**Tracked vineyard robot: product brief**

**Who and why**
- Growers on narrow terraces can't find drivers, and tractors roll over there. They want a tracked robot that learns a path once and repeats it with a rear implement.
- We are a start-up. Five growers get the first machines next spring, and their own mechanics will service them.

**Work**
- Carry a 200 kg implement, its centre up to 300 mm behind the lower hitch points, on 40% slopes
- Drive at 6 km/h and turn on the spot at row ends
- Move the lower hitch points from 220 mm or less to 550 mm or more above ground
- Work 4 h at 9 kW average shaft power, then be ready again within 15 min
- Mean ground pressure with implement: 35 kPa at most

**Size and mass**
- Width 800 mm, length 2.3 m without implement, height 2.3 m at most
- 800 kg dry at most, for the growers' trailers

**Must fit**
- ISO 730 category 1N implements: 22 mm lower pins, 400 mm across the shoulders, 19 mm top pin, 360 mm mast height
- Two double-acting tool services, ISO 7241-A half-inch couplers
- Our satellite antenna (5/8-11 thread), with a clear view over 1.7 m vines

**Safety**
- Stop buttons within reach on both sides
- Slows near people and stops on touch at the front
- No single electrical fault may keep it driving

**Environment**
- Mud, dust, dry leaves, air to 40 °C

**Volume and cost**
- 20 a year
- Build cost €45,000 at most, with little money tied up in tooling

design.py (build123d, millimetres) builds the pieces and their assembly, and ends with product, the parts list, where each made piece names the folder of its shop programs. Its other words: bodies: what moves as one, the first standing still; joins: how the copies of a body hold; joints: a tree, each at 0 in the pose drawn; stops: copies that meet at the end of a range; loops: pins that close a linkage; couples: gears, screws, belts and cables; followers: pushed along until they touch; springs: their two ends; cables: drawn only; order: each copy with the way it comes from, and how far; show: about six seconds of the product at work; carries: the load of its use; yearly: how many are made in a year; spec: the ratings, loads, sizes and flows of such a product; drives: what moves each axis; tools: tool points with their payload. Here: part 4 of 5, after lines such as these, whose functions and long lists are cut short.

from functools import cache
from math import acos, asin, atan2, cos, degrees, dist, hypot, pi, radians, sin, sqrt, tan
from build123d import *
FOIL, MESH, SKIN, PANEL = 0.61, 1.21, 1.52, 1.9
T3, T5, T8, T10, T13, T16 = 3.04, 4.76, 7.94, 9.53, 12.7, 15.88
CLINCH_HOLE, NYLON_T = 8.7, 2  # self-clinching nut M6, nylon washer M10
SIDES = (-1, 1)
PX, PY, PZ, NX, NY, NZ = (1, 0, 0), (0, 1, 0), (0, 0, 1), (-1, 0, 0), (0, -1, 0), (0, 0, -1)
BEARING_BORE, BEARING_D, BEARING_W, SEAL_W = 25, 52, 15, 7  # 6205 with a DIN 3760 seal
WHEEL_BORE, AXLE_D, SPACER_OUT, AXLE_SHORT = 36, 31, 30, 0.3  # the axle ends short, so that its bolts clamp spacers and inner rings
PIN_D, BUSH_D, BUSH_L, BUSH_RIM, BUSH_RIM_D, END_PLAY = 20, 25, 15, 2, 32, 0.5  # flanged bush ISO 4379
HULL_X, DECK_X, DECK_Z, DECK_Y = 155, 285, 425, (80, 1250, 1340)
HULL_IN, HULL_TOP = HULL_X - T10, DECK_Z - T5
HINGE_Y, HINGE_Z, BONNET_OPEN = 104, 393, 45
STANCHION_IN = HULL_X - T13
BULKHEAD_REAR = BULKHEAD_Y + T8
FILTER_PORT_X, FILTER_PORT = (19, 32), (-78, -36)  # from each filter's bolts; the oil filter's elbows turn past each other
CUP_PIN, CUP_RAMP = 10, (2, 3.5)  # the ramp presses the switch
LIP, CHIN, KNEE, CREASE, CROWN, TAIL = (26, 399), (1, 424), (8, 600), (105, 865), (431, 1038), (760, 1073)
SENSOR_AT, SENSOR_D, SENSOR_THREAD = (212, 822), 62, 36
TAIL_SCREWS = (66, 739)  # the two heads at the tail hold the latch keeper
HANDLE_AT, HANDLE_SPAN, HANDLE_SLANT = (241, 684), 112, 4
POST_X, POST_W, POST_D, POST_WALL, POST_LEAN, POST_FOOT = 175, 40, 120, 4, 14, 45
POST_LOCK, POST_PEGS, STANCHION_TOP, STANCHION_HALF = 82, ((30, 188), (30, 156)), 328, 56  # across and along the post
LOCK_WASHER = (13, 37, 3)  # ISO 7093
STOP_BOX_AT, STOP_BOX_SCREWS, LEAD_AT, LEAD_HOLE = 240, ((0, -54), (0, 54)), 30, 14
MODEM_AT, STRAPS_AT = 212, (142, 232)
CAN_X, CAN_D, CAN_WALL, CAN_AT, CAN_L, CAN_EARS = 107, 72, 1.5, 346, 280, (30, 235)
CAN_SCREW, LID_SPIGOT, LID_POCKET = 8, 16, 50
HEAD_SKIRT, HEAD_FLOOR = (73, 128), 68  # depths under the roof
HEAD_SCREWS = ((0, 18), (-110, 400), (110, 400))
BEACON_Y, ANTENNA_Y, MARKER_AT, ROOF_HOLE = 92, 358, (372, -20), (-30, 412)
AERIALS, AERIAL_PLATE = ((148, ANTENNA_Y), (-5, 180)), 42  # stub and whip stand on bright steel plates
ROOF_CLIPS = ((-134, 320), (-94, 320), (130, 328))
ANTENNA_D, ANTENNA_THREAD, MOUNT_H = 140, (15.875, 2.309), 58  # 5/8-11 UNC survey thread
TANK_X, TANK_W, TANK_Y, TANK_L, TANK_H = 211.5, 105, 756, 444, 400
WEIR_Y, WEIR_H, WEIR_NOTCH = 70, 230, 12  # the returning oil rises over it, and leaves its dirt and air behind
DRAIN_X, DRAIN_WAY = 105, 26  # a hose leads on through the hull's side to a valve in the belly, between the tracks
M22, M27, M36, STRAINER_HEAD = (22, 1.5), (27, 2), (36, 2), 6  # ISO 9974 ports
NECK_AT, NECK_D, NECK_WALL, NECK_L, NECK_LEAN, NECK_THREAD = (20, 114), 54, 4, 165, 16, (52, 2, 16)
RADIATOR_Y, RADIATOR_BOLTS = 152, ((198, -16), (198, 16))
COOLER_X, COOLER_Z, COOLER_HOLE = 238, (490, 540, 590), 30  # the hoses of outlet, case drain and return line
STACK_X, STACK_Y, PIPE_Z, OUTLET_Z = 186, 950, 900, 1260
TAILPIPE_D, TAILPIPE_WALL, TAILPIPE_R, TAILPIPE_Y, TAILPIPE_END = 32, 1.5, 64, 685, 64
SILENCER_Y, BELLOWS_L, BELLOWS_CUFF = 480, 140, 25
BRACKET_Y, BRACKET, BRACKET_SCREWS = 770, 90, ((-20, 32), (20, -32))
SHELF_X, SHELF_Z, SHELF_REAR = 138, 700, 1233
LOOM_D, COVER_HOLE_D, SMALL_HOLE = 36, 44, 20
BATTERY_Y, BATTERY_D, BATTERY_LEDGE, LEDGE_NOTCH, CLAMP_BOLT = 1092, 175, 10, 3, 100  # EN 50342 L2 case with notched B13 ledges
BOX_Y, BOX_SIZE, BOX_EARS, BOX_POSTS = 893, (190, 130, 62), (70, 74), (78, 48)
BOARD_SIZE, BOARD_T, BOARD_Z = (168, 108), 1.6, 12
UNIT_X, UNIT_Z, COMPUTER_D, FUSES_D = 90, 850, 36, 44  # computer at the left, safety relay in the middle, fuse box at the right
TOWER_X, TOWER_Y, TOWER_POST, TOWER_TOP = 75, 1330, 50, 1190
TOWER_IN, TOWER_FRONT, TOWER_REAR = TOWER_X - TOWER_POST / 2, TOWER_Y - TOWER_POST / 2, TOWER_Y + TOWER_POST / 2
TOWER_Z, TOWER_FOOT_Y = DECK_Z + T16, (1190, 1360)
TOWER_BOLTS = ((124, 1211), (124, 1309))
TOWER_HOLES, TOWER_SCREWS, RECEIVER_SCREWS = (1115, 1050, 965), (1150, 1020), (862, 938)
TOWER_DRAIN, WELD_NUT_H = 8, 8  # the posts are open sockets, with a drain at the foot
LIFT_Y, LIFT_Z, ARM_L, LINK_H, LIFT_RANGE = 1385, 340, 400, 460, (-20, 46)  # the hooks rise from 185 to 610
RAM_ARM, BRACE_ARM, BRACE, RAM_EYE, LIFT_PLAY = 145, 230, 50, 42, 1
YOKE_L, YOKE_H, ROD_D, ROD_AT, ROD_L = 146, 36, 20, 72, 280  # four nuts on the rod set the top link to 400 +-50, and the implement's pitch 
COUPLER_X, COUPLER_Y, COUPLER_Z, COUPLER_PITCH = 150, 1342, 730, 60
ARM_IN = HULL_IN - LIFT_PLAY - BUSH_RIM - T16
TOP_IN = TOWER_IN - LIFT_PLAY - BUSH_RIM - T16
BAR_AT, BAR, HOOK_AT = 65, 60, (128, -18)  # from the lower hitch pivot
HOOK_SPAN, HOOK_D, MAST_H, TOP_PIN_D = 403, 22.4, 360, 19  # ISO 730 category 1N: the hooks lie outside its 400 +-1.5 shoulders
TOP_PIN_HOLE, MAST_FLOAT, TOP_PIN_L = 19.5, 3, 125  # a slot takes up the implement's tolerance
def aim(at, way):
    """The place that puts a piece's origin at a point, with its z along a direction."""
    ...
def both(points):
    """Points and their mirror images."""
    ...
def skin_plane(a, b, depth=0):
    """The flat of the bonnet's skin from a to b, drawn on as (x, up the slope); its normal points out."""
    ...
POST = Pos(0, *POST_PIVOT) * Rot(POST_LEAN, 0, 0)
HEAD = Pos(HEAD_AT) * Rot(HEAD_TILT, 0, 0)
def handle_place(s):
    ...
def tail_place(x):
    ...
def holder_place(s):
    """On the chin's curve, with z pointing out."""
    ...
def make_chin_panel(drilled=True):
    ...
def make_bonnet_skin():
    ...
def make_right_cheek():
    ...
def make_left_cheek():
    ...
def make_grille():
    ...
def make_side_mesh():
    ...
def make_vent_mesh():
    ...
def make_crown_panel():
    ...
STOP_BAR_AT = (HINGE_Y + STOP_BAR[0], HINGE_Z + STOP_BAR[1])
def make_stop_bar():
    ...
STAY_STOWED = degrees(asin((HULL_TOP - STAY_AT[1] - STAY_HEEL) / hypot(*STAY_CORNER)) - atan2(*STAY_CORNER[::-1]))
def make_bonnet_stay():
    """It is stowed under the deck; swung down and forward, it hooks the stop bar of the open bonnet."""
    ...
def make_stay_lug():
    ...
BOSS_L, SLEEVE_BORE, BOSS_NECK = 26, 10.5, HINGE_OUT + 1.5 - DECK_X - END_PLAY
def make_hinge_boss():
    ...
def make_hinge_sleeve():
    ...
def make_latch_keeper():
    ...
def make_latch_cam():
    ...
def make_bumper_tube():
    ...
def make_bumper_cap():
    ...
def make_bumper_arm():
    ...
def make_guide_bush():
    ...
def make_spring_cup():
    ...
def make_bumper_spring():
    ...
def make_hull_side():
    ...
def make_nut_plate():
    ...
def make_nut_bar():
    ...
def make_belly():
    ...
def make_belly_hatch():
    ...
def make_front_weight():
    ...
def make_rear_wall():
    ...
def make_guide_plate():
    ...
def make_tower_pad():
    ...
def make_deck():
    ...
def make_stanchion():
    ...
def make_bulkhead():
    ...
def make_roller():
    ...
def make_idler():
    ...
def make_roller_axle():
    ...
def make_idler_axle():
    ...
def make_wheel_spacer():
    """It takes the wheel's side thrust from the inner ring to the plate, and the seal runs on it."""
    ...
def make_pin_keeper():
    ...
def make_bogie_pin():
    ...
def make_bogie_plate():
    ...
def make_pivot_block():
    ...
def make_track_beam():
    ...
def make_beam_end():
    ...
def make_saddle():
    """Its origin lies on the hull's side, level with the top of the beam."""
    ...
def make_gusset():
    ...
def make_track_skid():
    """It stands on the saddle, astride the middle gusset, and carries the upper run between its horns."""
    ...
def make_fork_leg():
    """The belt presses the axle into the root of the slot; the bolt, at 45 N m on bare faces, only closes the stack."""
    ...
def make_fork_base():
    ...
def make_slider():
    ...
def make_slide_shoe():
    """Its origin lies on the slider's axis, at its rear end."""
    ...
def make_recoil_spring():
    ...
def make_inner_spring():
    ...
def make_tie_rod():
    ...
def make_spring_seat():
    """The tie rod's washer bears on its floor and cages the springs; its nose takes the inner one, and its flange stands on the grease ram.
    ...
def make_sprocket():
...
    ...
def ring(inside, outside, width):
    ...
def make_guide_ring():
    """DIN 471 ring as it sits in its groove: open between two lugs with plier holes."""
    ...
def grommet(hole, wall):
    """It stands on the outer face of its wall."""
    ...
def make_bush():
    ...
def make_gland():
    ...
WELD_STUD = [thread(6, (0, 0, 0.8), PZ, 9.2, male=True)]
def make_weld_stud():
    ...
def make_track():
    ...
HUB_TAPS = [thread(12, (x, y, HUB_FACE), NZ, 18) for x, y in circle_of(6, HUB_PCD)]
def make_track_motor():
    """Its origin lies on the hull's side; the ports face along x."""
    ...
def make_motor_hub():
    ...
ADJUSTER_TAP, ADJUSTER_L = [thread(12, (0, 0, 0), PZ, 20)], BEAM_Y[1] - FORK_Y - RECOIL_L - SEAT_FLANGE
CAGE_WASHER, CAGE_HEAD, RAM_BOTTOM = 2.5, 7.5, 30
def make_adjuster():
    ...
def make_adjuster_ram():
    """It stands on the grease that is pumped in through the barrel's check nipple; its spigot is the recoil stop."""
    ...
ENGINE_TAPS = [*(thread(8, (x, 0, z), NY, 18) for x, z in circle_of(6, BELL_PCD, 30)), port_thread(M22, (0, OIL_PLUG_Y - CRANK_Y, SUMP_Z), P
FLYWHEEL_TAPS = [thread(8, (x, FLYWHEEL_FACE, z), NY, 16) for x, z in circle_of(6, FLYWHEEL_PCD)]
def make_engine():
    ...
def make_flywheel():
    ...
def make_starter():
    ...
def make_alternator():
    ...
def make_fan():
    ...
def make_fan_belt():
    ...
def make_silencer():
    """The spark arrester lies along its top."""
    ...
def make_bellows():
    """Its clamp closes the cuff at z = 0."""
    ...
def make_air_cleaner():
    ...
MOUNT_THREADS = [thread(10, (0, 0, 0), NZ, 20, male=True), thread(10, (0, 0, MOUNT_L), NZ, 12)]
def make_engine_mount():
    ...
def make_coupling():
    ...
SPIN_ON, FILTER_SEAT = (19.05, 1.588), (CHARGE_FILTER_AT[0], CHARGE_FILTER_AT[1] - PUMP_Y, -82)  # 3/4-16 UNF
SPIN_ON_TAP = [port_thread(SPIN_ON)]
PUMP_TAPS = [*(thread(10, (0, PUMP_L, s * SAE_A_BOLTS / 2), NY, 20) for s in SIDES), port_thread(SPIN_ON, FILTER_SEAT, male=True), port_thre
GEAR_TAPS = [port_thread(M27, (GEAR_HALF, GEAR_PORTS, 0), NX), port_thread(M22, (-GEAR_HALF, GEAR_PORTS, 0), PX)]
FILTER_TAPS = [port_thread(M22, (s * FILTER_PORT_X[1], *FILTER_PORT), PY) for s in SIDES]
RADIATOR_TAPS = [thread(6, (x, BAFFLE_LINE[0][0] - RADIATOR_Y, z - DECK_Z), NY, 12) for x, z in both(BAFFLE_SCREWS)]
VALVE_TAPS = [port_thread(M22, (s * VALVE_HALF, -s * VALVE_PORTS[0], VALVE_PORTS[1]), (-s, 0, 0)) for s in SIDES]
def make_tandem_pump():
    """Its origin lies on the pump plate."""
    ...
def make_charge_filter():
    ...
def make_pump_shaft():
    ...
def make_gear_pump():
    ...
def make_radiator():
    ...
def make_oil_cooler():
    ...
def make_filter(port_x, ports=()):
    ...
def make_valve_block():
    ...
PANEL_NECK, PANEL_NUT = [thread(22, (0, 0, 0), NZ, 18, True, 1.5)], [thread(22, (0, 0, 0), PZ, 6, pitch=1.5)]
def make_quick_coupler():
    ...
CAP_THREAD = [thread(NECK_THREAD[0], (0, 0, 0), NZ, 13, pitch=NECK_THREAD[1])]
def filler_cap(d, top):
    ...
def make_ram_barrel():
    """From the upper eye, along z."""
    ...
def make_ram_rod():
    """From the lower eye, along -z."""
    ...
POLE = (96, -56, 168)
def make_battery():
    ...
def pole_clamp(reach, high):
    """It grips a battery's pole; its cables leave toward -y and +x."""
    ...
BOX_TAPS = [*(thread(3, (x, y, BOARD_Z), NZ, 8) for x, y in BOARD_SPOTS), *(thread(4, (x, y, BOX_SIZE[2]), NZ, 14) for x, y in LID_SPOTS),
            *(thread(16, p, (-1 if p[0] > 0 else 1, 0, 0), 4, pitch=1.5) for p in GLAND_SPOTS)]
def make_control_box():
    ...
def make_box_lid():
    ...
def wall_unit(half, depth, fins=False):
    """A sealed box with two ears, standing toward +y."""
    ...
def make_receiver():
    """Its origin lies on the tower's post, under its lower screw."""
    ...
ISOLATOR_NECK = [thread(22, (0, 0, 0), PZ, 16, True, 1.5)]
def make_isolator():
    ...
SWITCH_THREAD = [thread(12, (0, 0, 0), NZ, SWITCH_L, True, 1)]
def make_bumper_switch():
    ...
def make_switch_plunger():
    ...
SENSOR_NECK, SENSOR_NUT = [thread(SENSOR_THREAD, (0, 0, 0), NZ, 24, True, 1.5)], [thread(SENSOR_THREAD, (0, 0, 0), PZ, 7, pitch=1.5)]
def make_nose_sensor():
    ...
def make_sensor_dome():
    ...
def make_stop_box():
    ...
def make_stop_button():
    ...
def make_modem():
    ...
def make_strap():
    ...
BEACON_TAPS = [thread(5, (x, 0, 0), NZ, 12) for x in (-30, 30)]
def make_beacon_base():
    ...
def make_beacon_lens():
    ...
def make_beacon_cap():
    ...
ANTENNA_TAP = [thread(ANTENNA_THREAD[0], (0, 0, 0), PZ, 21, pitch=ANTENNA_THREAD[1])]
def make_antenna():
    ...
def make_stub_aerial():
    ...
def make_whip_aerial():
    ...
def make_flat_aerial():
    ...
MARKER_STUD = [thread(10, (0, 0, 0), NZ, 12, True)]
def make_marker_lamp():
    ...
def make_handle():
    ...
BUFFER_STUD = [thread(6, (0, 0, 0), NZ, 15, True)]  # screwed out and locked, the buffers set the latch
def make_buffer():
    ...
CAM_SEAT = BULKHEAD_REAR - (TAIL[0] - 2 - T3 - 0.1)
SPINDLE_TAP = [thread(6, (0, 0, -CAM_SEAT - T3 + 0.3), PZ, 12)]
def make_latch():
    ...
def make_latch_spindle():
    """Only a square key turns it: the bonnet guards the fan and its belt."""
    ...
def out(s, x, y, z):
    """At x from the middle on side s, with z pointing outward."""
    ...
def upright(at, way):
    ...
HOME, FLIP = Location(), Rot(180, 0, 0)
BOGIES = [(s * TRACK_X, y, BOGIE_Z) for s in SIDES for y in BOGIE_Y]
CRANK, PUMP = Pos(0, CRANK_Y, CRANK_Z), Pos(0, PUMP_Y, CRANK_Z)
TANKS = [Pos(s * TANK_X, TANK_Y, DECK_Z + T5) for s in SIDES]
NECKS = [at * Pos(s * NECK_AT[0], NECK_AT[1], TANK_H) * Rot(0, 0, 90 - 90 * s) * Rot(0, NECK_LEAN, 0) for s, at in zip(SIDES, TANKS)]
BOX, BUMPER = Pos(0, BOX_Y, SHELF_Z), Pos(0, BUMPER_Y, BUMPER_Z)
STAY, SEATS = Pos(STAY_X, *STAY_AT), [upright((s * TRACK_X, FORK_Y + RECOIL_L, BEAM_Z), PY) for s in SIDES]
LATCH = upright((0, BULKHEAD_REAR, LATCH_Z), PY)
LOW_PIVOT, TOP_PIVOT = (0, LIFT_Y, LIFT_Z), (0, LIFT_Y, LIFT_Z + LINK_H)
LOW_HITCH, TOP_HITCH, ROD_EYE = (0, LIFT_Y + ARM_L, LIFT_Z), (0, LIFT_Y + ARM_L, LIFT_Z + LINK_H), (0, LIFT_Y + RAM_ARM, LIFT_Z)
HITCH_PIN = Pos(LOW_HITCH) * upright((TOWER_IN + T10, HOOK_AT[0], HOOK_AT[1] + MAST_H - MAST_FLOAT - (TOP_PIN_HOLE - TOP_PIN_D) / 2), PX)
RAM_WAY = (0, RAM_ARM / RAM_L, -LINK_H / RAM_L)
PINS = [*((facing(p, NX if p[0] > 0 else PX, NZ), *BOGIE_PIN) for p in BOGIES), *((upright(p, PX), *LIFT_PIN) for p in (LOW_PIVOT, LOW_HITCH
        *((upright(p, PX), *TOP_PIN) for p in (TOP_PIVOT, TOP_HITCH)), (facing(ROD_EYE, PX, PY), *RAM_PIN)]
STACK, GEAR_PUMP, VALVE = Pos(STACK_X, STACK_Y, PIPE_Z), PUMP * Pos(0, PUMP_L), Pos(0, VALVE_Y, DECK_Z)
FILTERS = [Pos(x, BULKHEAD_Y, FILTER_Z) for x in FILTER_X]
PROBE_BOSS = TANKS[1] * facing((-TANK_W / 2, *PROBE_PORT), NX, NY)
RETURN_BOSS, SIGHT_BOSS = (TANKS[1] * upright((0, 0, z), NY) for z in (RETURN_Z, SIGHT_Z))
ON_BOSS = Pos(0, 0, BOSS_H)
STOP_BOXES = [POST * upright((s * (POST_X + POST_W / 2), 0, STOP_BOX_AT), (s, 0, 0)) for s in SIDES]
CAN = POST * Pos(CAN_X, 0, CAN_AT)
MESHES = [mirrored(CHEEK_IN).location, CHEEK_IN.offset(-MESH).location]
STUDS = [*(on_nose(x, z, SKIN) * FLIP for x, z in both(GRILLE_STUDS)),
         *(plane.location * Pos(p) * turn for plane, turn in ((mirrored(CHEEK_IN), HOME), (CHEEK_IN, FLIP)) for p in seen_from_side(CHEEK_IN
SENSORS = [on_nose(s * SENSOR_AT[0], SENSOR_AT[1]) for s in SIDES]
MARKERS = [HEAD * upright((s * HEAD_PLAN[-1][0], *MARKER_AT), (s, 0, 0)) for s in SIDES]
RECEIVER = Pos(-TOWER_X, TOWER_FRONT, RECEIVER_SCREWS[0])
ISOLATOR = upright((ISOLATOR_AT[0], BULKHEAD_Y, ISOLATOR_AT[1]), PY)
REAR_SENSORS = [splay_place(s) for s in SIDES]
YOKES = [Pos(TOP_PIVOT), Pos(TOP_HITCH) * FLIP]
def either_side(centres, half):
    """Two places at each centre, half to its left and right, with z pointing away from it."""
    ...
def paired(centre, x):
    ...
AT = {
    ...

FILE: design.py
    # tower and lift
    "Tower post": [Pos(s * TOWER_X, TOWER_Y, TOWER_Z) for s in SIDES],
    "Tower lug": paired(TOP_PIVOT, TOWER_IN + T10 / 2),
    "Tower gusset": paired((0, TOWER_FRONT, TOWER_Z), TOWER_X),
    "Coupler bracket": [Pos(0, COUPLER_Y, COUPLER_Z) * Rot(0, 90 - 90 * s, 0) for s in SIDES],
    "Rear sensor": REAR_SENSORS,
    "Rear dome": REAR_SENSORS,
    "Rear sensor nut": [at * FLIP * Pos(0, 0, T5) for at in REAR_SENSORS],
    "Tower bolt": [Pos(x, y, TOWER_Z) for x, y in both(TOWER_BOLTS)],
    "Socket nut": [out(s, TOWER_X + TOWER_POST / 2, TOWER_Y, z) for s in SIDES for z in TOWER_SCREWS],
    "Socket screw": [out(s, TOWER_X + TOWER_POST / 2 + WELD_NUT_H, TOWER_Y, z) for s in SIDES for z in TOWER_SCREWS],
    "Receiver screw": [aim((-TOWER_X, TOWER_FRONT - 8, z), NY) for z in RECEIVER_SCREWS],
    "Lift arm": paired(LOW_PIVOT, ARM_IN + T16 / 2),
    "Ram lug": paired(ROD_EYE, (RAM_EYE + T10) / 2),
    "Top link": [at * Pos(s * (TOP_IN + T16 / 2)) for at in YOKES for s in SIDES],
    "Yoke block": YOKES,
    "Link nut": [at * aim((0, y, 0), way) for at in YOKES for y, way in ((YOKE_L - T16, NY), (YOKE_L, PY))],
    "Lift bush": [at * FLIP for at in either_side([LOW_PIVOT, LOW_HITCH], ARM_IN + T16) + either_side([TOP_PIVOT, TOP_HITCH], TOP_IN + T16)],
    "Lift pin": [at for at, _, _ in PINS[4:6]],
    "Top pin": [at for at, _, _ in PINS[6:8]],
    "Ram pin": [PINS[8][0]],
    "Hitch lug": paired(LOW_HITCH, HULL_IN + T10 / 2),
    "Hitch hook": paired(LOW_HITCH, (HOOK_SPAN + T13) / 2),
    "Hitch mast": paired(LOW_HITCH, TOWER_IN + T10 / 2),
    # arch
    "Arch post": [POST * Pos(s * POST_X) for s in SIDES],
    "Pivot sleeve": [POST * out(s, HULL_X, 0, 0) for s in SIDES],
    "Lock sleeve": [POST * out(s, HULL_X, 0, POST_LOCK) for s in SIDES],
    "Pivot bolt": [POST * aim((s * STANCHION_IN, 0, 0), (-s, 0, 0)) for s in SIDES],
    "Pivot nut": [POST * out(s, POST_X + POST_W / 2, 0, 0) for s in SIDES],
    "Lock bolt": [POST * aim((s * STANCHION_IN, 0, POST_LOCK), (-s, 0, 0)) for s in SIDES],
    "Lock washer": [POST * out(s, POST_X + POST_W / 2, 0, POST_LOCK) for s in SIDES],
    "Lock nut": [POST * out(s, POST_X + POST_W / 2 + LOCK_WASHER[2], 0, POST_LOCK) for s in SIDES],
    "Locating screw": [POST * aim((s * STANCHION_IN, *p), (-s, 0, 0)) for s in SIDES for p in POST_PEGS],
    "Stop box": STOP_BOXES,
    "Stop button": [at * Pos(0, -20) for at in STOP_BOXES],
    "Stop box screw": [at * Pos(x, y, 8) for at in STOP_BOXES for x, y in STOP_BOX_SCREWS],
    "Modem strap": [POST * Pos(0, 0, s) for s in STRAPS_AT],
    "Canister ear": [CAN * Pos(0, 0, s) for s in CAN_EARS],
    "Head standoff": [HEAD * Pos(x, y, T5 - HEAD_FLOOR) for x, y in HEAD_SCREWS],
    "Head screw": [HEAD * Pos(x, y, -HEAD_FLOOR) * FLIP for x, y in HEAD_SCREWS],
    "Beacon screw": [HEAD * Pos(x, BEACON_Y, T5 - HEAD_FLOOR) for x in (-30, 30)],
    "Cable clip": [HEAD * Pos(p) for p in ROOF_CLIPS],
    "Aerial plate": [HEAD * Pos(p) for p in AERIALS],
    "Marker lamp": MARKERS,
    "Marker nut": [at * FLIP * Pos(0, 0, PANEL) for at in MARKERS],
    # bonnet
    "Side mesh": MESHES,
    "Weld stud": STUDS,
    "Mesh nut": [at * Pos(0, 0, MESH) for at in STUDS],
    "Hinge boss": [out(s, DECK_X + END_PLAY, HINGE_Y, HINGE_Z) for s in SIDES],
    "Hinge sleeve": [out(s, DECK_X, HINGE_Y, HINGE_Z) for s in SIDES],
    "Hinge screw": [out(s, DECK_X + BOSS_L + 2 * END_PLAY + 4, HINGE_Y, HINGE_Z) for s in SIDES],
    "Hinge nut": [aim((s * (DECK_X - T5), HINGE_Y, HINGE_Z), (-s, 0, 0)) for s in SIDES],
    "Nose sensor": SENSORS,
    "Sensor dome": SENSORS,
    "Sensor nut": [at * FLIP * Pos(0, 0, SKIN) for at in SENSORS],
    "Lead holder": [holder_place(s) for s in SIDES],
    "Tail screw": [tail_place(s * TAIL_SCREWS[0]) for s in SIDES],
    "Tail nut": [tail_place(s * TAIL_SCREWS[0]) * Pos(0, 0, -SKIN - T3) * FLIP for s in SIDES],
    "Handle": [handle_place(s) for s in SIDES],
    "Handle screw": [handle_place(s) * Pos(0, e * HANDLE_SPAN / 2, 24) for s in SIDES for e in SIDES],
    "Handle nut": [handle_place(s) * Pos(0, e * HANDLE_SPAN / 2, -SKIN) * FLIP for s in SIDES for e in SIDES],
}


def copies(name, piece):
    return [at * piece for at in AT[name]]


if __name__ == "__main__":
    bush, panel_nut, clinch_nut = make_bush(), nut(22, 27, 6), make_clinch_nut()
    assembly = Compound(children=[
        HOME * make_belly(),  # Belly-1
        *copies("Hull side", make_hull_side()),  # Hull side
        *copies("Nut plate", make_nut_plate()),  # Nut plate
        *copies("Nut bar", make_nut_bar()),  # Nut bar
        HOME * make_rear_wall(),  # Rear wall-1
        *copies("Hatch nut", clinch_nut),  # Hatch nut
        *copies("Belly hatch", make_belly_hatch()),  # Belly hatch
        *copies("Hatch screw", button_screw(6, 12)),  # Hatch screw
        *copies("Front weight", make_front_weight()),  # Front weight
        *copies("Weight bolt", hex_bolt(16, 140)),  # Weight bolt
        *copies("Weight nut", lock_nut(16)),  # Weight nut
        HOME * make_guide_plate(),  # Guide plate-1
        HOME * make_tower_pad(),  # Tower pad-1
        HOME * make_deck(),  # Deck-1
        *copies("Stanchion", make_stanchion()),  # Stanchion
        HOME * make_bulkhead(),  # Bulkhead-1
        STAY * Pos(T8 / 2 + NYLON_T) * make_stay_lug(),  # Stay lug-1

        STAY * Rot(STAY_STOWED, 0, 0) * make_bonnet_stay(),  # Bonnet stay-1
        *copies("Stay washer", ring(10.5, 20, NYLON_T)),  # Stay washer
        STAY * aim((1.5 * T8 + NYLON_T, 0, 0), PX) * hex_bolt(10, 35),  # Stay screw-1
        STAY * aim((-T8 / 2 - NYLON_T, 0, 0), NX) * lock_nut(10),  # Stay nut-1
        *copies("Track beam", make_track_beam()),  # Track beam
        *copies("Beam end", make_beam_end()),  # Beam end
        *copies("Saddle", make_saddle()),  # Saddle
        *copies("Gusset", make_gusset()),  # Gusset
        *copies("Track skid", make_track_skid()),  # Track skid
        *copies("Saddle bolt", hex_bolt(12, 30)),  # Saddle bolt
        *copies("Pivot block", make_pivot_block()),  # Pivot block
        *copies("Bogie bush", bush),  # Bogie bush
        *copies("Bogie pin", make_bogie_pin()),  # Bogie pin
        *copies("Bogie plate", make_bogie_plate()),  # Bogie plate
        *copies("Dirt ring", make_dirt_ring()),  # Dirt ring
        *copies("Pin keeper", make_pin_keeper()),  # Pin keeper
        *copies("Keeper screw", hex_bolt(8, 12)),  # Keeper screw
        *copies("Grease nipple", make_grease_nipple()),  # Grease nipple
        *copies("Roller", make_roller()),  # Roller
        *copies("Roller axle", make_roller_axle()),  # Roller axle
        *copies("Roller bolt", hex_bolt(12, 25)),  # Roller bolt
        *copies("Bearing inner", ring(BEARING_BORE, 33.6, BEARING_W)),  # Bearing inner
        *copies("Bearing outer", ring(33.7, BEARING_D, BEARING_W)),  # Bearing outer
        *copies("Wheel spacer", make_wheel_spacer()),  # Wheel spacer
        *copies("Wheel seal", ring(SPACER_OUT, BEARING_D, SEAL_W)),  # Wheel seal
        *copies("Idler", make_idler()),  # Idler
        *copies("Idler axle", make_idler_axle()),  # Idler axle
        *copies("Idler washer", ring(*LOCK_WASHER)),  # Idler washer
        *copies("Idler bolt", hex_bolt(12, 20)),  # Idler bolt
        *copies("Fork leg", make_fork_leg()),  # Fork leg
        *copies("Fork base", make_fork_base()),  # Fork base
        *copies("Slider", make_slider()),  # Slider
        *copies("Slide shoe", make_slide_shoe()),  # Slide shoe
        *copies("Recoil spring", make_recoil_spring()),  # Recoil spring
        *copies("Inner spring", make_inner_spring()),  # Inner spring
        *copies("Tie rod", make_tie_rod()),  # Tie rod
        *copies("Tie bolt", hex_bolt(12, 25)),  # Tie bolt
        *copies("Spring seat", make_spring_seat()),  # Spring seat
        *copies("Seat screw", make_set_screw()),  # Seat screw
        *copies("Cage washer", ring(13, 24, CAGE_WASHER)),  # Cage washer
        *copies("Cage bolt", hex_bolt(12, 20)),  # Cage bolt
        *copies("Track adjuster", make_adjuster()),  # Track adjuster
        *copies("Adjuster ram", make_adjuster_ram()),  # Adjuster ram
        *copies("Adjuster bolt", hex_bolt(12, 25)),  # Adjuster bolt
        *copies("Track motor", make_track_motor()),  # Track motor
        *copies("Motor hub", make_motor_hub()),  # Motor hub
        *copies("Motor bolt", hex_bolt(12, 40)),  # Motor bolt
        *copies("Sprocket", make_sprocket()),  # Sprocket
        *copies("Sprocket bolt", hex_bolt(12, 30)),  # Sprocket bolt
        *copies("Track", make_track()),  # Track
        BUMPER * make_bumper_tube(),  # Bumper tube-1
        *copies("Bumper cap", make_bumper_cap()),  # Bumper cap
        *copies("Bumper arm", make_bumper_arm()),  # Bumper arm
        *copies("Guide bush", make_guide_bush()),  # Guide bush
        *copies("Guide ring", make_guide_ring()),  # Guide ring
        *copies("Spring cup", make_spring_cup()),  # Spring cup
        *copies("Cup pin", ring(6, CUP_PIN, 60)),  # Cup pin
        *copies("Bumper spring", make_bumper_spring()),  # Bumper spring
        *copies("Bumper switch", make_bumper_switch()),  # Bumper switch
        *copies("Switch plunger", make_switch_plunger()),  # Switch plunger
        *copies("Switch nut", nut(12, 18, 6)),  # Switch nut
        *copies("Engine mount", make_engine_mount()),  # Engine mount
        *copies("Mount nut", lock_nut(10)),  # Mount nut
        *copies("Mount bolt", hex_bolt(10, 20)),  # Mount bolt
        CRANK * make_engine(),  # Engine-1
        CRANK * make_flywheel(),  # Flywheel-1
        CRANK * Pos(ENGINE_TAPS[-1]["from"]) * FLIP * make_drain_plug(),  # Drain plug-1
        CRANK * make_starter(),  # Starter-1
        CRANK * make_alternator(),  # Alternator-1
        CRANK * make_fan(),  # Fan-1
        CRANK * make_fan_belt(),  # Fan belt-1
        CRANK * make_silencer(),  # Silencer-1
        CRANK * make_air_cleaner(),  # Air cleaner-1
        upright((STACK_X, TAILPIPE_Y + BELLOWS_CUFF - BELLOWS_L, PIPE_Z), PY) * make_bellows(),  # Bellows-1
        STACK * make_tailpipe(),  # Tailpipe-1
        HOME * make_heat_shield(),  # Heat shield-1
        HOME * make_filler_shield(),  # Filler shield-1
        Pos(HULL_X + SKIN, BRACKET_Y, PIPE_Z) * make_stack_bracket(),  # Stack bracket-1
        *copies("Stack screw", hex_bolt(8, 16)),  # Stack screw
        *copies("Stack guard", make_stack_guard()),  # Stack guard
        *copies("Guard ear", make_guard_ear()),  # Guard ear
        CRANK * make_coupling(),  # Coupling-1
        *copies("Coupling screw", cap_screw(8, 20)),  # Coupling screw
        CRANK * upright((0, 0, 0), PY) * make_pump_plate(),  # Pump plate-1
        *copies("Plate screw", cap_screw(8, 40)),  # Plate screw
        PUMP * make_tandem_pump(),  # Tandem pump-1
        PUMP * make_pump_shaft(),  # Pump shaft-1
        PUMP * Pos(FILTER_SEAT) * make_charge_filter(),  # Charge filter-1
        *copies("Pump bolt", hex_bolt(12, 40)),  # Pump bolt
        GEAR_PUMP * make_gear_pump(),  # Gear pump-1
        *copies("Gear pump screw", cap_screw(10, 25)),  # Gear pump screw
        Pos(0, RADIATOR_Y, DECK_Z) * make_radiator(),  # Radiator-1
        Pos(0, RADIATOR_Y, DECK_Z) * make_oil_cooler(),  # Oil cooler-1
        *copies("Radiator bolt", hex_bolt(8, 25)),  # Radiator bolt
        *copies("Radiator nut", lock_nut(8)),  # Radiator nut
        HOME * make_air_baffle(),  # Air baffle-1
        HOME * make_baffle_strip(),  # Baffle strip-1
        *copies("Baffle screw", button_screw(6, 10)),  # Baffle screw
        *copies("Baffle grommet", grommet(COOLER_HOLE, PANEL)),  # Baffle grommet
        *copies("Lead grommet", grommet(SMALL_HOLE, PANEL)),  # Lead grommet
        VALVE * make_valve_block(),  # Valve block-1
        *copies("Valve bolt", hex_bolt(8, 25)),  # Valve bolt
        *copies("Valve nut", lock_nut(8)),  # Valve nut
        FILTERS[0] * make_filter(FILTER_PORT_X[0]),  # Fuel filter-1
        FILTERS[1] * make_filter(FILTER_PORT_X[1], FILTER_TAPS),  # Oil filter-1
        *copies("Filter bolt", hex_bolt(8, 16)),  # Filter bolt
        *copies("Quick coupler", make_quick_coupler()),  # Quick coupler
        *copies("Coupler nut", panel_nut),  # Coupler nut
        *copies("Tank floor", make_tank_floor()),  # Tank floor
        TANKS[0] * make_fuel_tank_shell(),  # Fuel tank shell-1
        TANKS[1] * make_oil_tank_shell(),  # Oil tank shell-1
        *copies("Tank outer wall", make_tank_outer_wall()),  # Tank outer wall
        TANKS[0] * Pos((TANK_W - PANEL) / 2) * make_fuel_port_wall(),  # Fuel port wall-1
        TANKS[1] * Pos((PANEL - TANK_W) / 2) * make_oil_port_wall(),  # Oil port wall-1
        TANKS[1] * Pos(0, WEIR_Y) * make_tank_weir(),  # Tank weir-1
        *copies("Hose boss", make_hose_boss()),  # Hose boss
        *copies("Suction boss", make_suction_boss()),  # Suction boss
        *copies("Suction strainer", make_strainer()),  # Suction strainer
        PROBE_BOSS * ON_BOSS * make_oil_probe(),  # Oil probe-1
        *copies("Drain valve", make_drain_valve()),  # Drain valve
        *copies("Drain nut", panel_nut),  # Drain nut
        *copies("Drain grommet", grommet(DRAIN_WAY, T10)),  # Drain grommet
        SIGHT_BOSS * ON_BOSS * make_sight_glass(),  # Sight glass-1
        *copies("Hose elbow", elbow(M22)),  # Hose elbow
        *copies("Suction elbow", elbow(M27)),  # Suction elbow
        *copies("Filler neck", make_filler_neck()),  # Filler neck
        NECKS[0] * Pos(0, 0, NECK_L) * filler_cap(59, 8),  # Fuel cap-1
        NECKS[1] * Pos(0, 0, NECK_L) * filler_cap(66, 6),  # Oil cap-1
        *copies("Tank bolt", hex_bolt(8, 20)),  # Tank bolt
        *copies("Tank nut", lock_nut(8)),  # Tank nut
        HOME * make_shelf(),  # Shelf-1
        *copies("Shelf bolt", hex_bolt(8, 12)),  # Shelf bolt
        *copies("Shelf nut", clinch_nut),  # Shelf nut
        HOME * make_cable_plate(),  # Cable plate-1
        *copies("Plate nut", clinch_nut),  # Plate nut
        HOME * make_rear_cover(),  # Rear cover-1
        HOME * make_cover_back(),  # Cover back-1
        *copies("Cover screw", button_screw(6, 10)),  # Cover screw
        Pos(0, BATTERY_Y, SHELF_Z) * make_battery(),  # Battery-1
        Pos(-POLE[0], BATTERY_Y + POLE[1], SHELF_Z + POLE[2]) * pole_clamp(50, 26),  # Battery fuse-1
        Pos(POLE[0], BATTERY_Y + POLE[1], SHELF_Z + POLE[2]) * pole_clamp(24, 20),  # Earth clamp-1
        *copies("Battery clamp", make_battery_clamp()),  # Battery clamp
        *copies("Clamp pad", make_clamp_pad()),  # Clamp pad
        *copies("Clamp bolt", hex_bolt(8, 30)),  # Clamp bolt
        BOX * make_control_box(),  # Control box-1
        BOX * Pos(0, 0, BOARD_Z) * make_control_board(),  # Control board-1
        BOX * Pos(0, 0, BOX_SIZE[2]) * make_box_lid(),  # Box lid-1
        *copies("Box screw", cap_screw(6, 12)),  # Box screw
        *copies("Board screw", cap_screw(3, 8)),  # Board screw
        *copies("Lid screw", cap_screw(4, 12)),  # Lid screw
        *copies("Cable gland", make_gland()),  # Cable gland
        Pos(-UNIT_X, BULKHEAD_REAR, UNIT_Z) * wall_unit(48, COMPUTER_D, fins=True),  # Navigation computer-1
        Pos(0, BULKHEAD_REAR, UNIT_Z) * wall_unit(35, FUSES_D),  # Safety relay-1
        Pos(UNIT_X, BULKHEAD_REAR, UNIT_Z) * wall_unit(48, FUSES_D),  # Fuse box-1
        *copies("Unit screw", button_screw(6, 10)),  # Unit screw
        ISOLATOR * make_isolator(),  # Isolator-1
        LATCH * make_latch(),  # Latch-1
        LATCH * make_latch_spindle(),  # Latch spindle-1
        LATCH * Pos(0, 0, -CAM_SEAT - T3) * make_latch_cam(),  # Latch cam-1
        LATCH * FLIP * Pos(0, 0, CAM_SEAT + T3) * hex_bolt(6, 8),  # Cam screw-1
        *copies("Panel nut", panel_nut),  # Panel nut
        *copies("Loom grommet", grommet(LOOM_D, T8)),  # Loom grommet
        *copies("Arch grommet", grommet(LOOM_D, T13)),  # Arch grommet
        *copies("Cover grommet", grommet(COVER_HOLE_D, T3)),  # Cover grommet
        *copies("Roof grommet", grommet(SMALL_HOLE, PANEL)),  # Roof grommet
        *copies("Post grommet", grommet(LEAD_HOLE, POST_WALL)),  # Post grommet
        *copies("Bonnet buffer", make_buffer()),  # Bonnet buffer
        *copies("Buffer nut", nut(6, 10, 3)),  # Buffer nut
        HOME * make_tower_foot(),  # Tower foot-1
        *copies("Tower post", make_tower_post()),  # Tower post
        *copies("Tower lug", make_tower_lug()),  # Tower lug
        *copies("Tower gusset", make_tower_gusset()),  # Tower gusset
        *copies("Coupler bracket", make_coupler_bracket()),  # Coupler bracket
        *copies("Rear sensor", make_nose_sensor()),  # Rear sensor
        *copies("Rear dome", make_sensor_dome()),  # Rear dome
        *copies("Rear sensor nut", nut(SENSOR_THREAD, 41, 7)),  # Rear sensor nut
        aim((TOWER_X, TOWER_FRONT, TOWER_HOLES[-1]), NY) * make_post_plug(),  # Post plug-1
        HOME * make_tower_shield(),  # Tower shield-1
        HOME * make_tower_wing(),  # Tower wing-1
        HOME * make_tower_back(),  # Tower back-1
        HOME * make_tower_roof(),  # Tower roof-1
        *copies("Tower bolt", hex_bolt(12, 35)),  # Tower bolt
        *copies("Socket nut", nut(10, 17, WELD_NUT_H)),  # Socket nut
        *copies("Socket screw", hex_bolt(10, 20)),  # Socket screw
        RECEIVER * make_receiver(),  # Radio receiver-1
        *copies("Receiver screw", cap_screw(4, 12)),  # Receiver screw
        *copies("Lift arm", make_lift_arm()),  # Lift arm
        Pos(0, LIFT_Y + BRACE_ARM, LIFT_Z) * make_lift_brace(),  # Lift brace-1
        *copies("Ram lug", make_ram_lug()),  # Ram lug
        *copies("Top link", make_top_link()),  # Top link
        *copies("Yoke block", make_yoke_block()),  # Yoke block
        YOKES[0] * aim((0, ROD_AT, 0), NY) * make_link_rod(),  # Link rod-1
        *copies("Link nut", nut(ROD_D, 30, 18)),  # Link nut
        *copies("Lift bush", bush),  # Lift bush
        *copies("Lift pin", make_lift_pin()),  # Lift pin
        *copies("Top pin", make_top_pin()),  # Top pin
        *copies("Ram pin", make_ram_pin()),  # Ram pin
        HITCH_PIN * make_hitch_pin(),  # Hitch pin-1
        HITCH_PIN * Pos(0, 0, -TOP_PIN_L) * make_pin_clip(),  # Pin clip-1
        Plane(TOP_PIVOT, PX, RAM_WAY).location * make_ram_barrel(),  # Ram barrel-1
        Plane(ROD_EYE, PX, RAM_WAY).location * make_ram_rod(),  # Ram rod-1
        Pos(LOW_HITCH) * Pos(0, BAR_AT) * make_hitch_bar(),  # Hitch bar-1
        *copies("Hitch lug", make_hitch_lug()),  # Hitch lug
        *copies("Hitch hook", make_hitch_hook()),  # Hitch hook
        *copies("Hitch mast", make_hitch_mast()),  # Hitch mast
        *copies("Arch post", make_arch_post()),  # Arch post
        *copies("Pivot sleeve", make_pivot_sleeve()),  # Pivot sleeve
        *copies("Lock sleeve", make_lock_sleeve()),  # Lock sleeve
        *copies("Pivot bolt", hex_bolt(16, 75)),  # Pivot bolt
        *copies("Pivot nut", lock_nut(16)),  # Pivot nut
        *copies("Lock bolt", hex_bolt(12, 75)),  # Lock bolt
        *copies("Lock washer", ring(*LOCK_WASHER)),  # Lock washer
        *copies("Lock nut", lock_nut(12)),  # Lock nut
        *copies("Locating screw", hex_bolt(8, 16)),  # Locating screw
        *copies("Stop box", make_stop_box()),  # Stop box
        *copies("Stop button", make_stop_button()),  # Stop button
        *copies("Stop box screw", cap_screw(4, 12)),  # Stop box screw
        POST * Pos(0, 0, MODEM_AT) * make_modem(),  # Modem-1
        *copies("Modem strap", make_strap()),  # Modem strap
        CAN * make_canister(),  # Canister-1
        CAN * make_canister_floor(),  # Canister floor-1
        CAN * Pos(0, 0, CAN_L) * make_canister_lid(),  # Canister lid-1
        CAN * aim((-CAN_D / 2, 0, CAN_L - CAN_SCREW), NX) * cap_screw(4, 10),  # Canister screw-1
        *copies("Canister ear", make_canister_ear()),  # Canister ear
        HEAD * make_head_floor(),  # Head floor-1
        HEAD * make_head_front(),  # Head front-1
        HEAD * make_left_head_side(),  # Left head side-1
        HEAD * make_right_head_side(),  # Right head side-1
        HEAD * make_head_back(),  # Head back-1
        HEAD * make_head_roof(),  # Head roof-1
        *copies("Head standoff", make_head_standoff()),  # Head standoff
        *copies("Head screw", cap_screw(6, 16)),  # Head screw
        HEAD * Pos(0, BEACON_Y, -HEAD_FLOOR) * make_beacon_base(),  # Beacon base-1
        HEAD * Pos(0, BEACON_Y, -HEAD_FLOOR) * make_beacon_lens(),  # Beacon lens-1
        HEAD * Pos(0, BEACON_Y, -HEAD_FLOOR) * make_beacon_cap(),  # Beacon cap-1
        *copies("Beacon screw", cap_screw(5, 16)),  # Beacon screw
        HEAD * Pos(0, ANTENNA_Y) * make_antenna_mount(),  # Antenna mount-1
        HEAD * Pos(0, ANTENNA_Y, -PANEL) * FLIP * hex_bolt(8, 12),  # Antenna bolt-1
        HEAD * Pos(0, ANTENNA_Y, MOUNT_H) * make_antenna(),  # GNSS antenna-1
        *copies("Aerial plate", make_aerial_plate()),  # Aerial plate
        HEAD * Pos(*AERIALS[0], SKIN) * make_stub_aerial(),  # Stub aerial-1
        HEAD * Pos(*AERIALS[1], SKIN) * make_whip_aerial(),  # Whip aerial-1
        HEAD * Pos(-170, 310) * make_flat_aerial(),  # Flat aerial-1
        *copies("Cable clip", make_cable_clip()),  # Cable clip
        *copies("Marker lamp", make_marker_lamp()),  # Marker lamp
        *copies("Marker nut", nut(10, 16, 5)),  # Marker nut
        HOME * make_bonnet_skin(),  # Bonnet skin-1
        HOME * make_chin_panel(),  # Chin panel-1
        HOME * make_left_cheek(),  # Left cheek-1
        HOME * make_right_cheek(),  # Right cheek-1
        Plane((0, *STOP_BAR_AT), PZ, PX).location * make_stop_bar(),  # Stop bar-1
        HOME * make_latch_keeper(),  # Latch keeper-1
        *copies("Tail screw", button_screw(6, 12)),  # Tail screw
        *copies("Tail nut", lock_nut(6)),  # Tail nut
        HOME * make_grille(),  # Grille-1
        HOME * make_crown_panel(),  # Crown panel-1
        skin_plane(CROWN, TAIL, SKIN + MESH).location * make_vent_mesh(),  # Vent mesh-1
        *copies("Side mesh", make_side_mesh()),  # Side mesh
        *copies("Weld stud", make_weld_stud()),  # Weld stud
        *copies("Mesh nut", lock_nut(6)),  # Mesh nut
        *copies("Hinge boss", make_hinge_boss()),  # Hinge boss
        *copies("Hinge sleeve", make_hinge_sleeve()),  # Hinge sleeve
        *copies("Hinge screw", cap_screw(10, 50)),  # Hinge screw
        *copies("Hinge nut", lock_nut(10)),  # Hinge nut
        *copies("Nose sensor", make_nose_sensor()),  # Nose sensor
        *copies("Sensor dome", make_sensor_dome()),  # Sensor dome
        *copies("Sensor nut", nut(SENSOR_THREAD, 41, 7)),  # Sensor nut
        *copies("Lead holder", make_lead_holder()),  # Lead holder
        *copies("Handle", make_handle()),  # Handle
        *copies("Handle screw", cap_screw(6, 35)),  # Handle screw
        *copies("Handle nut", lock_nut(6)),  # Handle nut
    ])


# ================================================================ the product
BLUE, PALE, BLACK, ZINC = "#1b9bd8 paint", "#6fb4de paint", "#1c1c20 paint", "zinc steel"
S235, S355, DC01, C45, SHAFT, V2A, ALU = "mild steel S235", "structural steel S355", "steel DC01", "steel C45", "hardened shaft steel", "stainless steel 304", "aluminium 6061-T6"


def made(material, finish, *names, **more):
    return {name: {"folder": name.lower().replace(" ", "_"), "material": material, "finish": finish, **more} for name in names}


def standard(size, *names):
    return {name: {"bought": size} for name in names}


def unit(name, finish, material, grams, threads=None, **more):
    return {"bought": name, "finish": finish, "material": material, "grams": grams, **({"threads": threads} if threads else {}), **more}


DIESEL = "diesel engine, 3 cylinders, 18.5 kW at 3000 rpm, water-cooled, with electronic governor on CAN, 12 V starter, 40 A alternator, fan, air cleaner and shielded spark-arresting silencer"
WHEEL_MOTOR = "orbital hydraulic wheel motor 250 cm3 200 bar, with tapered roller bearings, spring-applied brake and Hall speed sensor"
TANDEM = "tandem variable piston pump 2 x 11 cm3 with charge pump, on-board charge filter head, cross-port relief valves and 12 V proportional control, SAE B"
CYLINDER = "hydraulic cylinder 50 / 30 x 160, with greased eyes, hose-burst valve and position sensor"
COOLER, GREASE_RAM, CAM_LOCK = "radiator with shroud and oil cooler, two oil inlets and 100 kPa bypass valve", "grease track adjuster 32 x 55 with check nipple", "quarter-turn latch for an 8 mm square key, with detent"
STOP, BEACON, CASE = "emergency stop station, 40 mm mushroom, two NC contacts, IP66", "LED beacon 12 V 9 W", "die-cast enclosure 190 x 130 x 66, IP66"
RADAR, LIMIT_SWITCH = "radar obstacle sensor 60 GHz, 100 degree field to 8 m, 12 V 2 W with two-channel stop output and CAN, M36", "plunger limit switch M12, two positive-opening NC contacts 12 V 4 A, IP67"
BUSH = "flanged bronze bush ISO 4379 20 x 25 x 17 with grease groove"

PIECES = {
    **made(S355, BLACK, "Hull side", "Nut plate", "Nut bar", "Tower pad", "Bonnet stay", "Track beam", "Beam end", "Gusset", "Track skid", "Pivot block", "Bogie plate", "Fork leg", "Fork base", "Slider", "Tower foot",
           "Lift arm", "Lift brace", "Ram lug", "Top link", "Yoke block", "Hitch bar", "Hitch lug", "Hitch hook", "Hitch mast"),
    **made(S355, "#23283a paint", "Arch post"),
    **made(S235, BLACK, "Belly", "Rear wall", "Belly hatch", "Front weight", "Guide plate", "Deck", "Stay lug", "Bulkhead", "Saddle", "Shelf", "Cable plate", "Clamp pad", "Pivot sleeve", "Lock sleeve", "Head floor", "Canister", "Canister ear", "Hinge boss"),
    **made(S355, BLUE, "Stanchion", "Stop bar"),
    **made(S355, PALE, "Tower post", "Tower lug", "Tower gusset"),
    **made(S235, PALE, "Coupler bracket"),
    **made(S355, ZINC, "Pin keeper"),
    **made(DC01, PALE, "Tower shield", "Tower wing", "Tower back", "Tower roof"),
    **made(DC01, BLUE, "Bonnet skin", "Chin panel", "Left cheek", "Right cheek", "Head front", "Left head side", "Right head side", "Head back", "Head roof", "Rear cover", "Cover back", "Fuel tank shell", "Oil tank shell", "Tank outer wall", "Fuel port wall", "Oil port wall"),
    **made(DC01, "steel", "Tank weir"),
    **made(DC01, ZINC, "Aerial plate"),
    **made(S235, BLUE, "Latch keeper", "Head standoff", "Tank floor", "Hose boss", "Suction boss"),
    **made(S235, BLACK, "Filler neck"),
    **made(DC01, "#3a3a3e paint", "Grille", "Side mesh"),
    **made(DC01, BLACK, "Vent mesh", "Canister floor", "Air baffle"),
    **made(V2A, "stainless steel", "Crown panel", "Bumper tube", "Bumper cap", "Tailpipe", "Stack bracket", "Heat shield", "Filler shield", "Slide shoe", "Latch cam"),
    **made(V2A, BLACK, "Stack guard", "Guard ear"),
    **made(V2A, "#34343c paint", "Bumper arm"),
    **made(C45, BLACK, "Roller"),
    **made("ductile iron", BLACK, "Idler"),
    **made("wear steel 450 HB", BLACK, "Sprocket"),
    **made(C45, ZINC, "Roller axle", "Idler axle", "Wheel spacer", "Tie rod", "Spring seat", "Spring cup", "Hinge sleeve"),
    **made(SHAFT, "chrome", "Bogie pin", "Lift pin", "Top pin", "Ram pin"),
    **made("spring steel", BLACK, "Recoil spring", "Inner spring", "Bumper spring"),
    **made("acetal (POM)", "black plastic", "Guide bush"),
    **made(ALU, "aluminium", "Pump plate", "Battery clamp", "Canister lid"),
    **made(ALU, BLACK, "Antenna mount"),
    **made("FR4", "green plastic", "Control board"),
    **standard("ROD M20x280", "Link rod"),
    **standard("ISO4032 M20", "Link nut"),
    **standard("ISO4017 M16x140", "Weight bolt"),
    **standard("ISO4017 M16x75", "Pivot bolt"),
    **standard("ISO4017 M12x75", "Lock bolt"),
    **standard("ISO4017 M12x40", "Motor bolt", "Pump bolt"),
    **standard("ISO4017 M12x35", "Tower bolt"),
    **standard("ISO4017 M12x30", "Saddle bolt", "Sprocket bolt"),
    **standard("ISO4017 M12x25", "Roller bolt", "Tie bolt", "Adjuster bolt"),
    **standard("ISO4017 M12x20", "Cage bolt", "Idler bolt"),
    **standard("ISO4017 M10x35", "Stay screw"),
    **standard("ISO4017 M10x20", "Mount bolt", "Socket screw"),
    **standard("ISO4017 M8x30", "Clamp bolt"),
    **standard("ISO4017 M8x25", "Radiator bolt", "Valve bolt"),
    **standard("ISO4017 M8x20", "Tank bolt"),
    **standard("ISO4017 M8x16", "Filter bolt", "Locating screw", "Stack screw"),
    **standard("ISO4017 M8x12", "Shelf bolt", "Antenna bolt", "Keeper screw"),
    **standard("ISO4017 M6x8", "Cam screw"),
    **standard("ISO4762 M10x50", "Hinge screw"),
    **standard("ISO4762 M10x25", "Gear pump screw"),
    **standard("ISO4762 M8x40", "Plate screw"),
    **standard("ISO4762 M8x20", "Coupling screw"),
    **standard("ISO4762 M6x35", "Handle screw"),
    **standard("ISO4762 M6x16", "Head screw"),
    **standard("ISO4762 M6x12", "Box screw"),
    **standard("ISO4762 M5x16", "Beacon screw"),
    **standard("ISO4762 M4x12", "Lid screw", "Receiver screw", "Stop box screw"),
    **standard("ISO4762 M4x10", "Canister screw"),
    **standard("ISO4762 M3x8", "Board screw"),
    **standard("ISO7380 M6x12", "Hatch screw", "Tail screw"),
    **standard("ISO7380 M6x10", "Cover screw", "Unit screw", "Baffle screw"),
    **standard("ISO4026 M5x16", "Seat screw"),

    **standard("ISO7089 M12", "Cage washer"),
    **standard("NYLON M10", "Stay washer"),
    **standard("CLINCH M6", "Hatch nut", "Shelf nut", "Plate nut"),
    **standard("ISO7040 M16", "Pivot nut", "Weight nut"),
    **standard("ISO7040 M12", "Lock nut"),
    **standard("ISO7040 M10", "Hinge nut", "Mount nut", "Stay nut"),
    **standard("ISO7040 M8", "Radiator nut", "Valve nut", "Tank nut"),
    **standard("ISO7040 M6", "Handle nut", "Mesh nut", "Tail nut"),
    **standard("ISO4035 M12x1", "Switch nut"),
    **standard("ISO4035 M10", "Marker nut"),
    **standard("ISO4035 M6", "Buffer nut"),
    **standard("BEARING 6205", "Bearing inner", "Bearing outer"),
    **standard("GLAND M16", "Cable gland"),
    **standard("ORING 32x3", "Dirt ring"),
    "Wheel seal": unit("shaft seal DIN 3760 30 x 52 x 7", "black rubber", "rubber NBR", 18),
    "Bogie bush": unit(BUSH, "bronze", "phosphor bronze", 32),
    "Lift bush": unit(BUSH, "bronze", "phosphor bronze", 32),
    "Grease nipple": unit("grease nipple DIN 71412 A M6", ZINC, S235, 3, NIPPLE_STUD),
    "Hitch pin": unit("top link pin, category 1, 19 x 125", ZINC, C45, 340),
    "Pin clip": unit("spring cotter clip DIN 11024, 4 mm", ZINC, "spring steel", 18, flexible=True),
    "Lock washer": unit("large washer ISO 7093 M12", ZINC, S235, 22),
    "Idler washer": unit("large washer ISO 7093 M12", ZINC, S235, 22),
    "Guide ring": unit("retaining ring DIN 471 46 x 1.75", "blackened steel", "spring steel", 8, flexible=True),
    "Loom grommet": unit("grommet for a 36 mm hole, 8 mm plate", "black rubber", "rubber EPDM", 7),
    "Arch grommet": unit("grommet for a 36 mm hole, 13 mm plate", "black rubber", "rubber EPDM", 9),
    "Drain grommet": unit("grommet for a 26 mm hole, 10 mm plate", "black rubber", "rubber NBR", 4),
    "Baffle grommet": unit("grommet for a 30 mm hole, 2 mm sheet", "black rubber", "rubber NBR", 3),
    "Lead grommet": unit("grommet for a 20 mm hole, 2 mm sheet", "black rubber", "rubber EPDM", 2),
    "Baffle strip": unit("self-adhesive EPDM sponge strip 20 x 6", "black rubber", "foam", 40),
    "Cover grommet": unit("grommet for a 44 mm hole, 3 mm sheet", "black rubber", "rubber EPDM", 6),
    "Roof grommet": unit("grommet for a 20 mm hole, 2 mm sheet", "black rubber", "rubber EPDM", 2),
    "Post grommet": unit("grommet for a 14 mm hole, 4 mm wall", "black rubber", "rubber EPDM", 1),
    "Post plug": unit("blanking plug for a 13 mm hole", "dark grey plastic", "rubber EPDM", 2),
    "Lead holder": unit("button-in cable holder for a 5 mm hole", "light grey plastic", "rubber EPDM", 1),
    "Cable clip": unit("self-adhesive cable clip 4 mm", "black plastic", "PA6", 0.6),
    "Weld stud": unit("weld stud ISO 13918 M6 x 10", "steel", S235, 2.4, WELD_STUD),
    "Socket nut": unit("hexagon weld nut DIN 929 M10", PALE, S235, 10, WELD_NUT),
    "Cup pin": unit("coiled spring pin ISO 8750 10 x 60", "blackened steel", "spring steel", 22),
    "Drain plug": unit("screw plug DIN 908 M22 x 1.5 with captive seal", ZINC, S235, 48, PLUG_THREAD),
    "Drain valve": unit("flush bulkhead drain valve M22 x 1.5 with cap", ZINC, S235, 70, PANEL_NECK),
    "Drain nut": unit("panel nut M22 x 1.5", ZINC, S235, 12, PANEL_NUT),
    "Suction strainer": unit("tank-mounted suction strainer 125 um, M36 x 2 with M27 x 2 port and captive seal", ZINC, S235, 190, STRAINER_THREADS),
    "Oil probe": unit("oil temperature sensor M22 x 1.5 with captive seal, 5 V", "brass", "brass C360", 90, PLUG_THREAD),
    "Charge filter": unit("spin-on charge pressure filter 10 um, 35 bar, 3/4-16 UNF", "white paint", S235, 550, SPIN_ON_TAP),
    "Sight glass": unit("oil sight glass M22 x 1.5 with captive seal", "aluminium", ALU, 22, PLUG_THREAD),
    "Hose elbow": unit("swivel stud elbow M22 x 1.5, 250 bar", ZINC, S235, 150, PLUG_THREAD),
    "Suction elbow": unit("swivel stud elbow M27 x 2", ZINC, S235, 210, SUCTION_THREAD),
    "Coupler nut": unit("panel nut M22 x 1.5", ZINC, S235, 12, PANEL_NUT),
    "Panel nut": unit("panel nut M22 x 1.5", ZINC, S235, 12, PANEL_NUT),
    "Sensor nut": unit("back nut M36 x 1.5", "black plastic", "PA6", 4, SENSOR_NUT),
    "Rear sensor nut": unit("back nut M36 x 1.5", "black plastic", "PA6", 4, SENSOR_NUT),
    "Track": unit("rubber track 180 x 72 x 37 with steel cords and cores", "black rubber", "rubber NR", 22000),
    "Track motor": unit(WHEEL_MOTOR, BLACK, "cast iron", 17500),
    "Motor hub": unit(WHEEL_MOTOR, "steel", C45, 3500, HUB_TAPS),
    "Track adjuster": unit(GREASE_RAM, ZINC, C45, 1750, ADJUSTER_TAP),
    "Adjuster ram": unit(GREASE_RAM, "chrome", C45, 800),
    "Engine": unit(DIESEL, "#55606a paint", "cast iron", 62000, ENGINE_TAPS),
    "Flywheel": unit(DIESEL, "steel", "cast iron", 11000, FLYWHEEL_TAPS),
    "Starter": unit(DIESEL, BLACK, S235, 3200),
    "Alternator": unit(DIESEL, "aluminium", "aluminium A380", 3000),
    "Fan": unit(DIESEL, "white plastic", "PA6-GF30", 400),
    "Fan belt": unit(DIESEL, "black rubber", "rubber NBR", 70),
    "Silencer": unit(DIESEL, "stainless steel", V2A, 3200),
    "Bellows": unit("flexible exhaust bellows 32 x 140 with band clamp", "stainless steel", V2A, 260),
    "Air cleaner": unit(DIESEL, "black plastic", "PP", 900),
    "Engine mount": unit("anti-vibration mount 50 x 30, M10", "black rubber", S235, 140, MOUNT_THREADS),
    "Coupling": unit("flexible flywheel coupling SAE 6 1/2, SAE B 13-tooth hub", "black plastic", C45, 1500),
    "Tandem pump": unit(TANDEM, BLACK, "cast iron", 17000, PUMP_TAPS),
    "Pump shaft": unit(TANDEM, "steel", C45, 240),
    "Gear pump": unit("gear pump 8 cm3, 24 L/min at 200 bar, SAE A", "aluminium", ALU, 2600, GEAR_TAPS),
    "Radiator": unit(COOLER, BLACK, ALU, 6500, RADIATOR_TAPS),
    "Oil cooler": unit(COOLER, BLACK, ALU, 2000),
    "Valve block": unit("hydraulic valve block 12 V, 9 coils: unloading valve, lift with load-holding poppets, 4 L/min flow regulator and 20 bar relief on the down side, float valve that opens both ram lines to tank, two double-acting tool circuits, brake release and 200 bar relief", "aluminium", ALU, 5800, VALVE_TAPS),
    "Fuel filter": unit("fuel filter with head and water trap", "white paint", S235, 700),
    "Oil filter": unit("spin-on hydraulic filter 10 um with head and bypass", "white paint", S235, 1000, FILTER_TAPS),
    "Quick coupler": unit("quick coupler ISO 7241-A 1/2 inch, bulkhead M22", ZINC, C45, 260, PANEL_NECK),
    "Fuel cap": unit("vented fuel cap M52 x 2", "black plastic", "PA6", 45, CAP_THREAD),
    "Oil cap": unit("oil filler breather cap M52 x 2", "chrome", S235, 110, CAP_THREAD),
    "Ram barrel": unit(CYLINDER, BLACK, S355, 3950),
    "Ram rod": unit(CYLINDER, "chrome", C45, 2230),
    "Battery": unit("lead-acid starter battery 12 V 60 Ah, DIN L2", "black plastic", "PP", 15000),
    "Battery fuse": unit("insulated battery pole clamp with 250 A fuse", "red plastic", "brass C360", 160),
    "Earth clamp": unit("battery pole clamp", "nickel", "brass C360", 80),
    "Control box": unit(CASE, "aluminium", "aluminium A380", 620, BOX_TAPS),
    "Box lid": unit(CASE + ", its gasketed lid", "aluminium", "aluminium A380", 260),
    "Navigation computer": unit("navigation computer 12 V 15 W with RTK receiver, inertial unit and CAN", "aluminium", ALU, 700),
    "Safety relay": unit("sealed two-channel safety relay 12 V, five dual inputs, two separate outputs with guided contacts 16 A, cross-short detection, monitored reset, dual override input for a held button and CAN", "yellow plastic", "PA6-GF30 V0", 320),
    "Fuse box": unit("sealed fuse, relay and junction box 12 V 60 A", "black plastic", "PA6-GF30 V0", 380),
    "Isolator": unit("battery isolator switch 12 V 250 A", "red plastic", "PA6-GF30 V0", 160, ISOLATOR_NECK),
    "Radio receiver": unit("radio control receiver 868 MHz 12 V 3 W with two-channel stop output, two-channel held-button output and CAN", "white plastic", "PC", 420),
    "Modem": unit("RTK correction modem 12 V 4 W", "light grey plastic", "PC", 330),
    "Modem strap": unit("webbing strap 32 mm", "grey fabric", "fabric", 14, flexible=True),
    "Bumper switch": unit(LIMIT_SWITCH, "nickel", "brass C360", 35, SWITCH_THREAD),
    "Switch plunger": unit(LIMIT_SWITCH, "steel", "stainless steel 420", 6),
    "Stop box": unit(STOP, "light grey plastic", "PC", 240),
    "Stop button": unit(STOP, "red plastic", "PA6", 30),
    "Beacon base": unit(BEACON, "black plastic", "PC", 160, BEACON_TAPS),
    "Beacon lens": unit(BEACON, "#e0500f plastic", "PC", 45),
    "Beacon cap": unit(BEACON, "black plastic", "PC", 15),
    "Marker lamp": unit("LED marker lamp 12 V 1 W", "#e3c3b0 plastic", "PC", 30, MARKER_STUD),
    "Nose sensor": unit(RADAR, "black plastic", "PA6-GF30", 60, SENSOR_NECK),
    "Sensor dome": unit(RADAR, "#20242e plastic", "PC", 6),
    "Rear sensor": unit(RADAR, "black plastic", "PA6-GF30", 60, SENSOR_NECK),
    "Rear dome": unit(RADAR, "#20242e plastic", "PC", 6),
    "GNSS antenna": unit("RTK GNSS disc antenna, 5/8-11 thread, TNC", "white plastic", "ASA", 380, ANTENNA_TAP),
    "Stub aerial": unit("LTE stub aerial with magnet base", "black plastic", "ABS", 45),
    "Whip aerial": unit("868 MHz whip aerial with magnet base", "black plastic", "ABS", 35),
    "Flat aerial": unit("flat Wi-Fi aerial with magnet base", "black plastic", "ABS", 60),
    "Handle": unit("bridge handle, 112 mm centres", "black plastic", "PA6-GF30", 45),
    "Bonnet buffer": unit("rubber buffer 25 x 20, M6", "black rubber", "rubber NR", 18, BUFFER_STUD),
    "Latch": unit(CAM_LOCK, "chrome", "zinc", 40, PANEL_NECK),
    "Latch spindle": unit(CAM_LOCK, "chrome", "zinc", 35, SPINDLE_TAP),
}


def n(name, *numbers):
    """Copies of a piece by their numbers; all of them if none is given."""
    return [f"{name}-{k}" for k in numbers or range(1, len(AT.get(name, [HOME])) + 1)]


def every(*names):
    return [copy for name in names for copy in n(name)]


def lot(name, k, size):
    """The k-th set, from 0, of so many copies."""
    return n(name)[k * size:(k + 1) * size]


def join(how, base, others):
    return [[copy, base, how] for copy in others]


def pairwise(how, a, b):
    return [[p, q, how] for p, q in zip(a, b)]


def put(names, way=None, travel=100):
    return [{"put": list(names), **({"from": [round(v, 6) for v in way], "travel": travel} if way else {})}]


def led(names, *moves):
    """A step whose way out is several straight moves."""
    return [{"put": list(names), "path": [[round(v, 6) for v in move] for move in moves]}]


def axial(names, travel=40, sign=1):
    """Screws, nuts and bushes come in along their own z; those that share a direction share a step."""
    ways = {}
    for copy in names:
        name, _, k = copy.rpartition("-")
        ways.setdefault(tuple(round(v, 6) + 0 for v in Plane(AT[name][int(k) - 1]).z_dir * sign), []).append(copy)
    return [step for way, some in ways.items() for step in put(some, way, travel)]


def group(name, *steps):
    return [{"group": name, "steps": [step for some in steps for step in some]}]


def way_of(place, local=PZ):
    return tuple((place * Pos(local)).position - place.position)


def wheel(name, k, body, axle):
    """A roller or idler with its axle, bearings, spacers and seals."""
    ends = zip(lot("Bearing inner", k, 2), lot("Bearing outer", k, 2), (NX, PX))
    return group(name, put([body]), put([axle], PX, 170), *(put([inner, outer], way, 60) for inner, outer, way in ends), axial(lot("Wheel spacer", k, 2)), axial(lot("Wheel seal", k, 2)))


def keeper(k):
    """The keeper and screw of the k-th pivot pin, from 0."""
    return lot("Pin keeper", k, 1) + lot("Keeper screw", k, 1)


def nipples(k):
    first = sum(len(feeds) for _, _, feeds in PINS[:k])
    return n("Grease nipple")[first:first + len(PINS[k][2])]


def pinned(k):
    """The pin is pushed through its lugs, and its keeper slid into the slot and screwed down."""
    (at, half, _), (plate, screw) = PINS[k], keeper(k)
    return [*put([PIN_COPIES[k]], way_of(at, NZ if k < len(BOGIES) else PZ), 2 * half + 20), *put([plate], way_of(at, PY), 10), *axial([screw], 14), *axial(nipples(k), 8)]


HANDS = ("left", "right")
PIN_COPIES = every("Bogie pin", "Lift pin", "Top pin", "Ram pin")
BOGIE_NAMES = [f"{hand} {end} bogie" for hand in HANDS for end in ("front", "rear")]
ROLLER_NAMES = [f"{hand} roller {k}" for hand in HANDS for k in (1, 2, 3, 4)]
WHEEL_NAMES = ROLLER_NAMES + [f"{hand} idler" for hand in HANDS]
WHEEL_COPIES, AXLE_COPIES = every("Roller", "Idler"), every("Roller axle", "Idler axle")
TANK_SKINS = (("Fuel tank shell-1", "Fuel port wall-1"), ("Oil tank shell-1", "Oil port wall-1"))
BONNET_PIECES = ("Bonnet skin", "Chin panel", "Left cheek", "Right cheek", "Stop bar", "Latch keeper", "Grille", "Crown panel", "Vent mesh", "Side mesh", "Weld stud", "Mesh nut", "Hinge boss",
                 "Nose sensor", "Sensor dome", "Sensor nut", "Lead holder", "Handle", "Handle screw", "Handle nut", "Tail screw", "Tail nut")
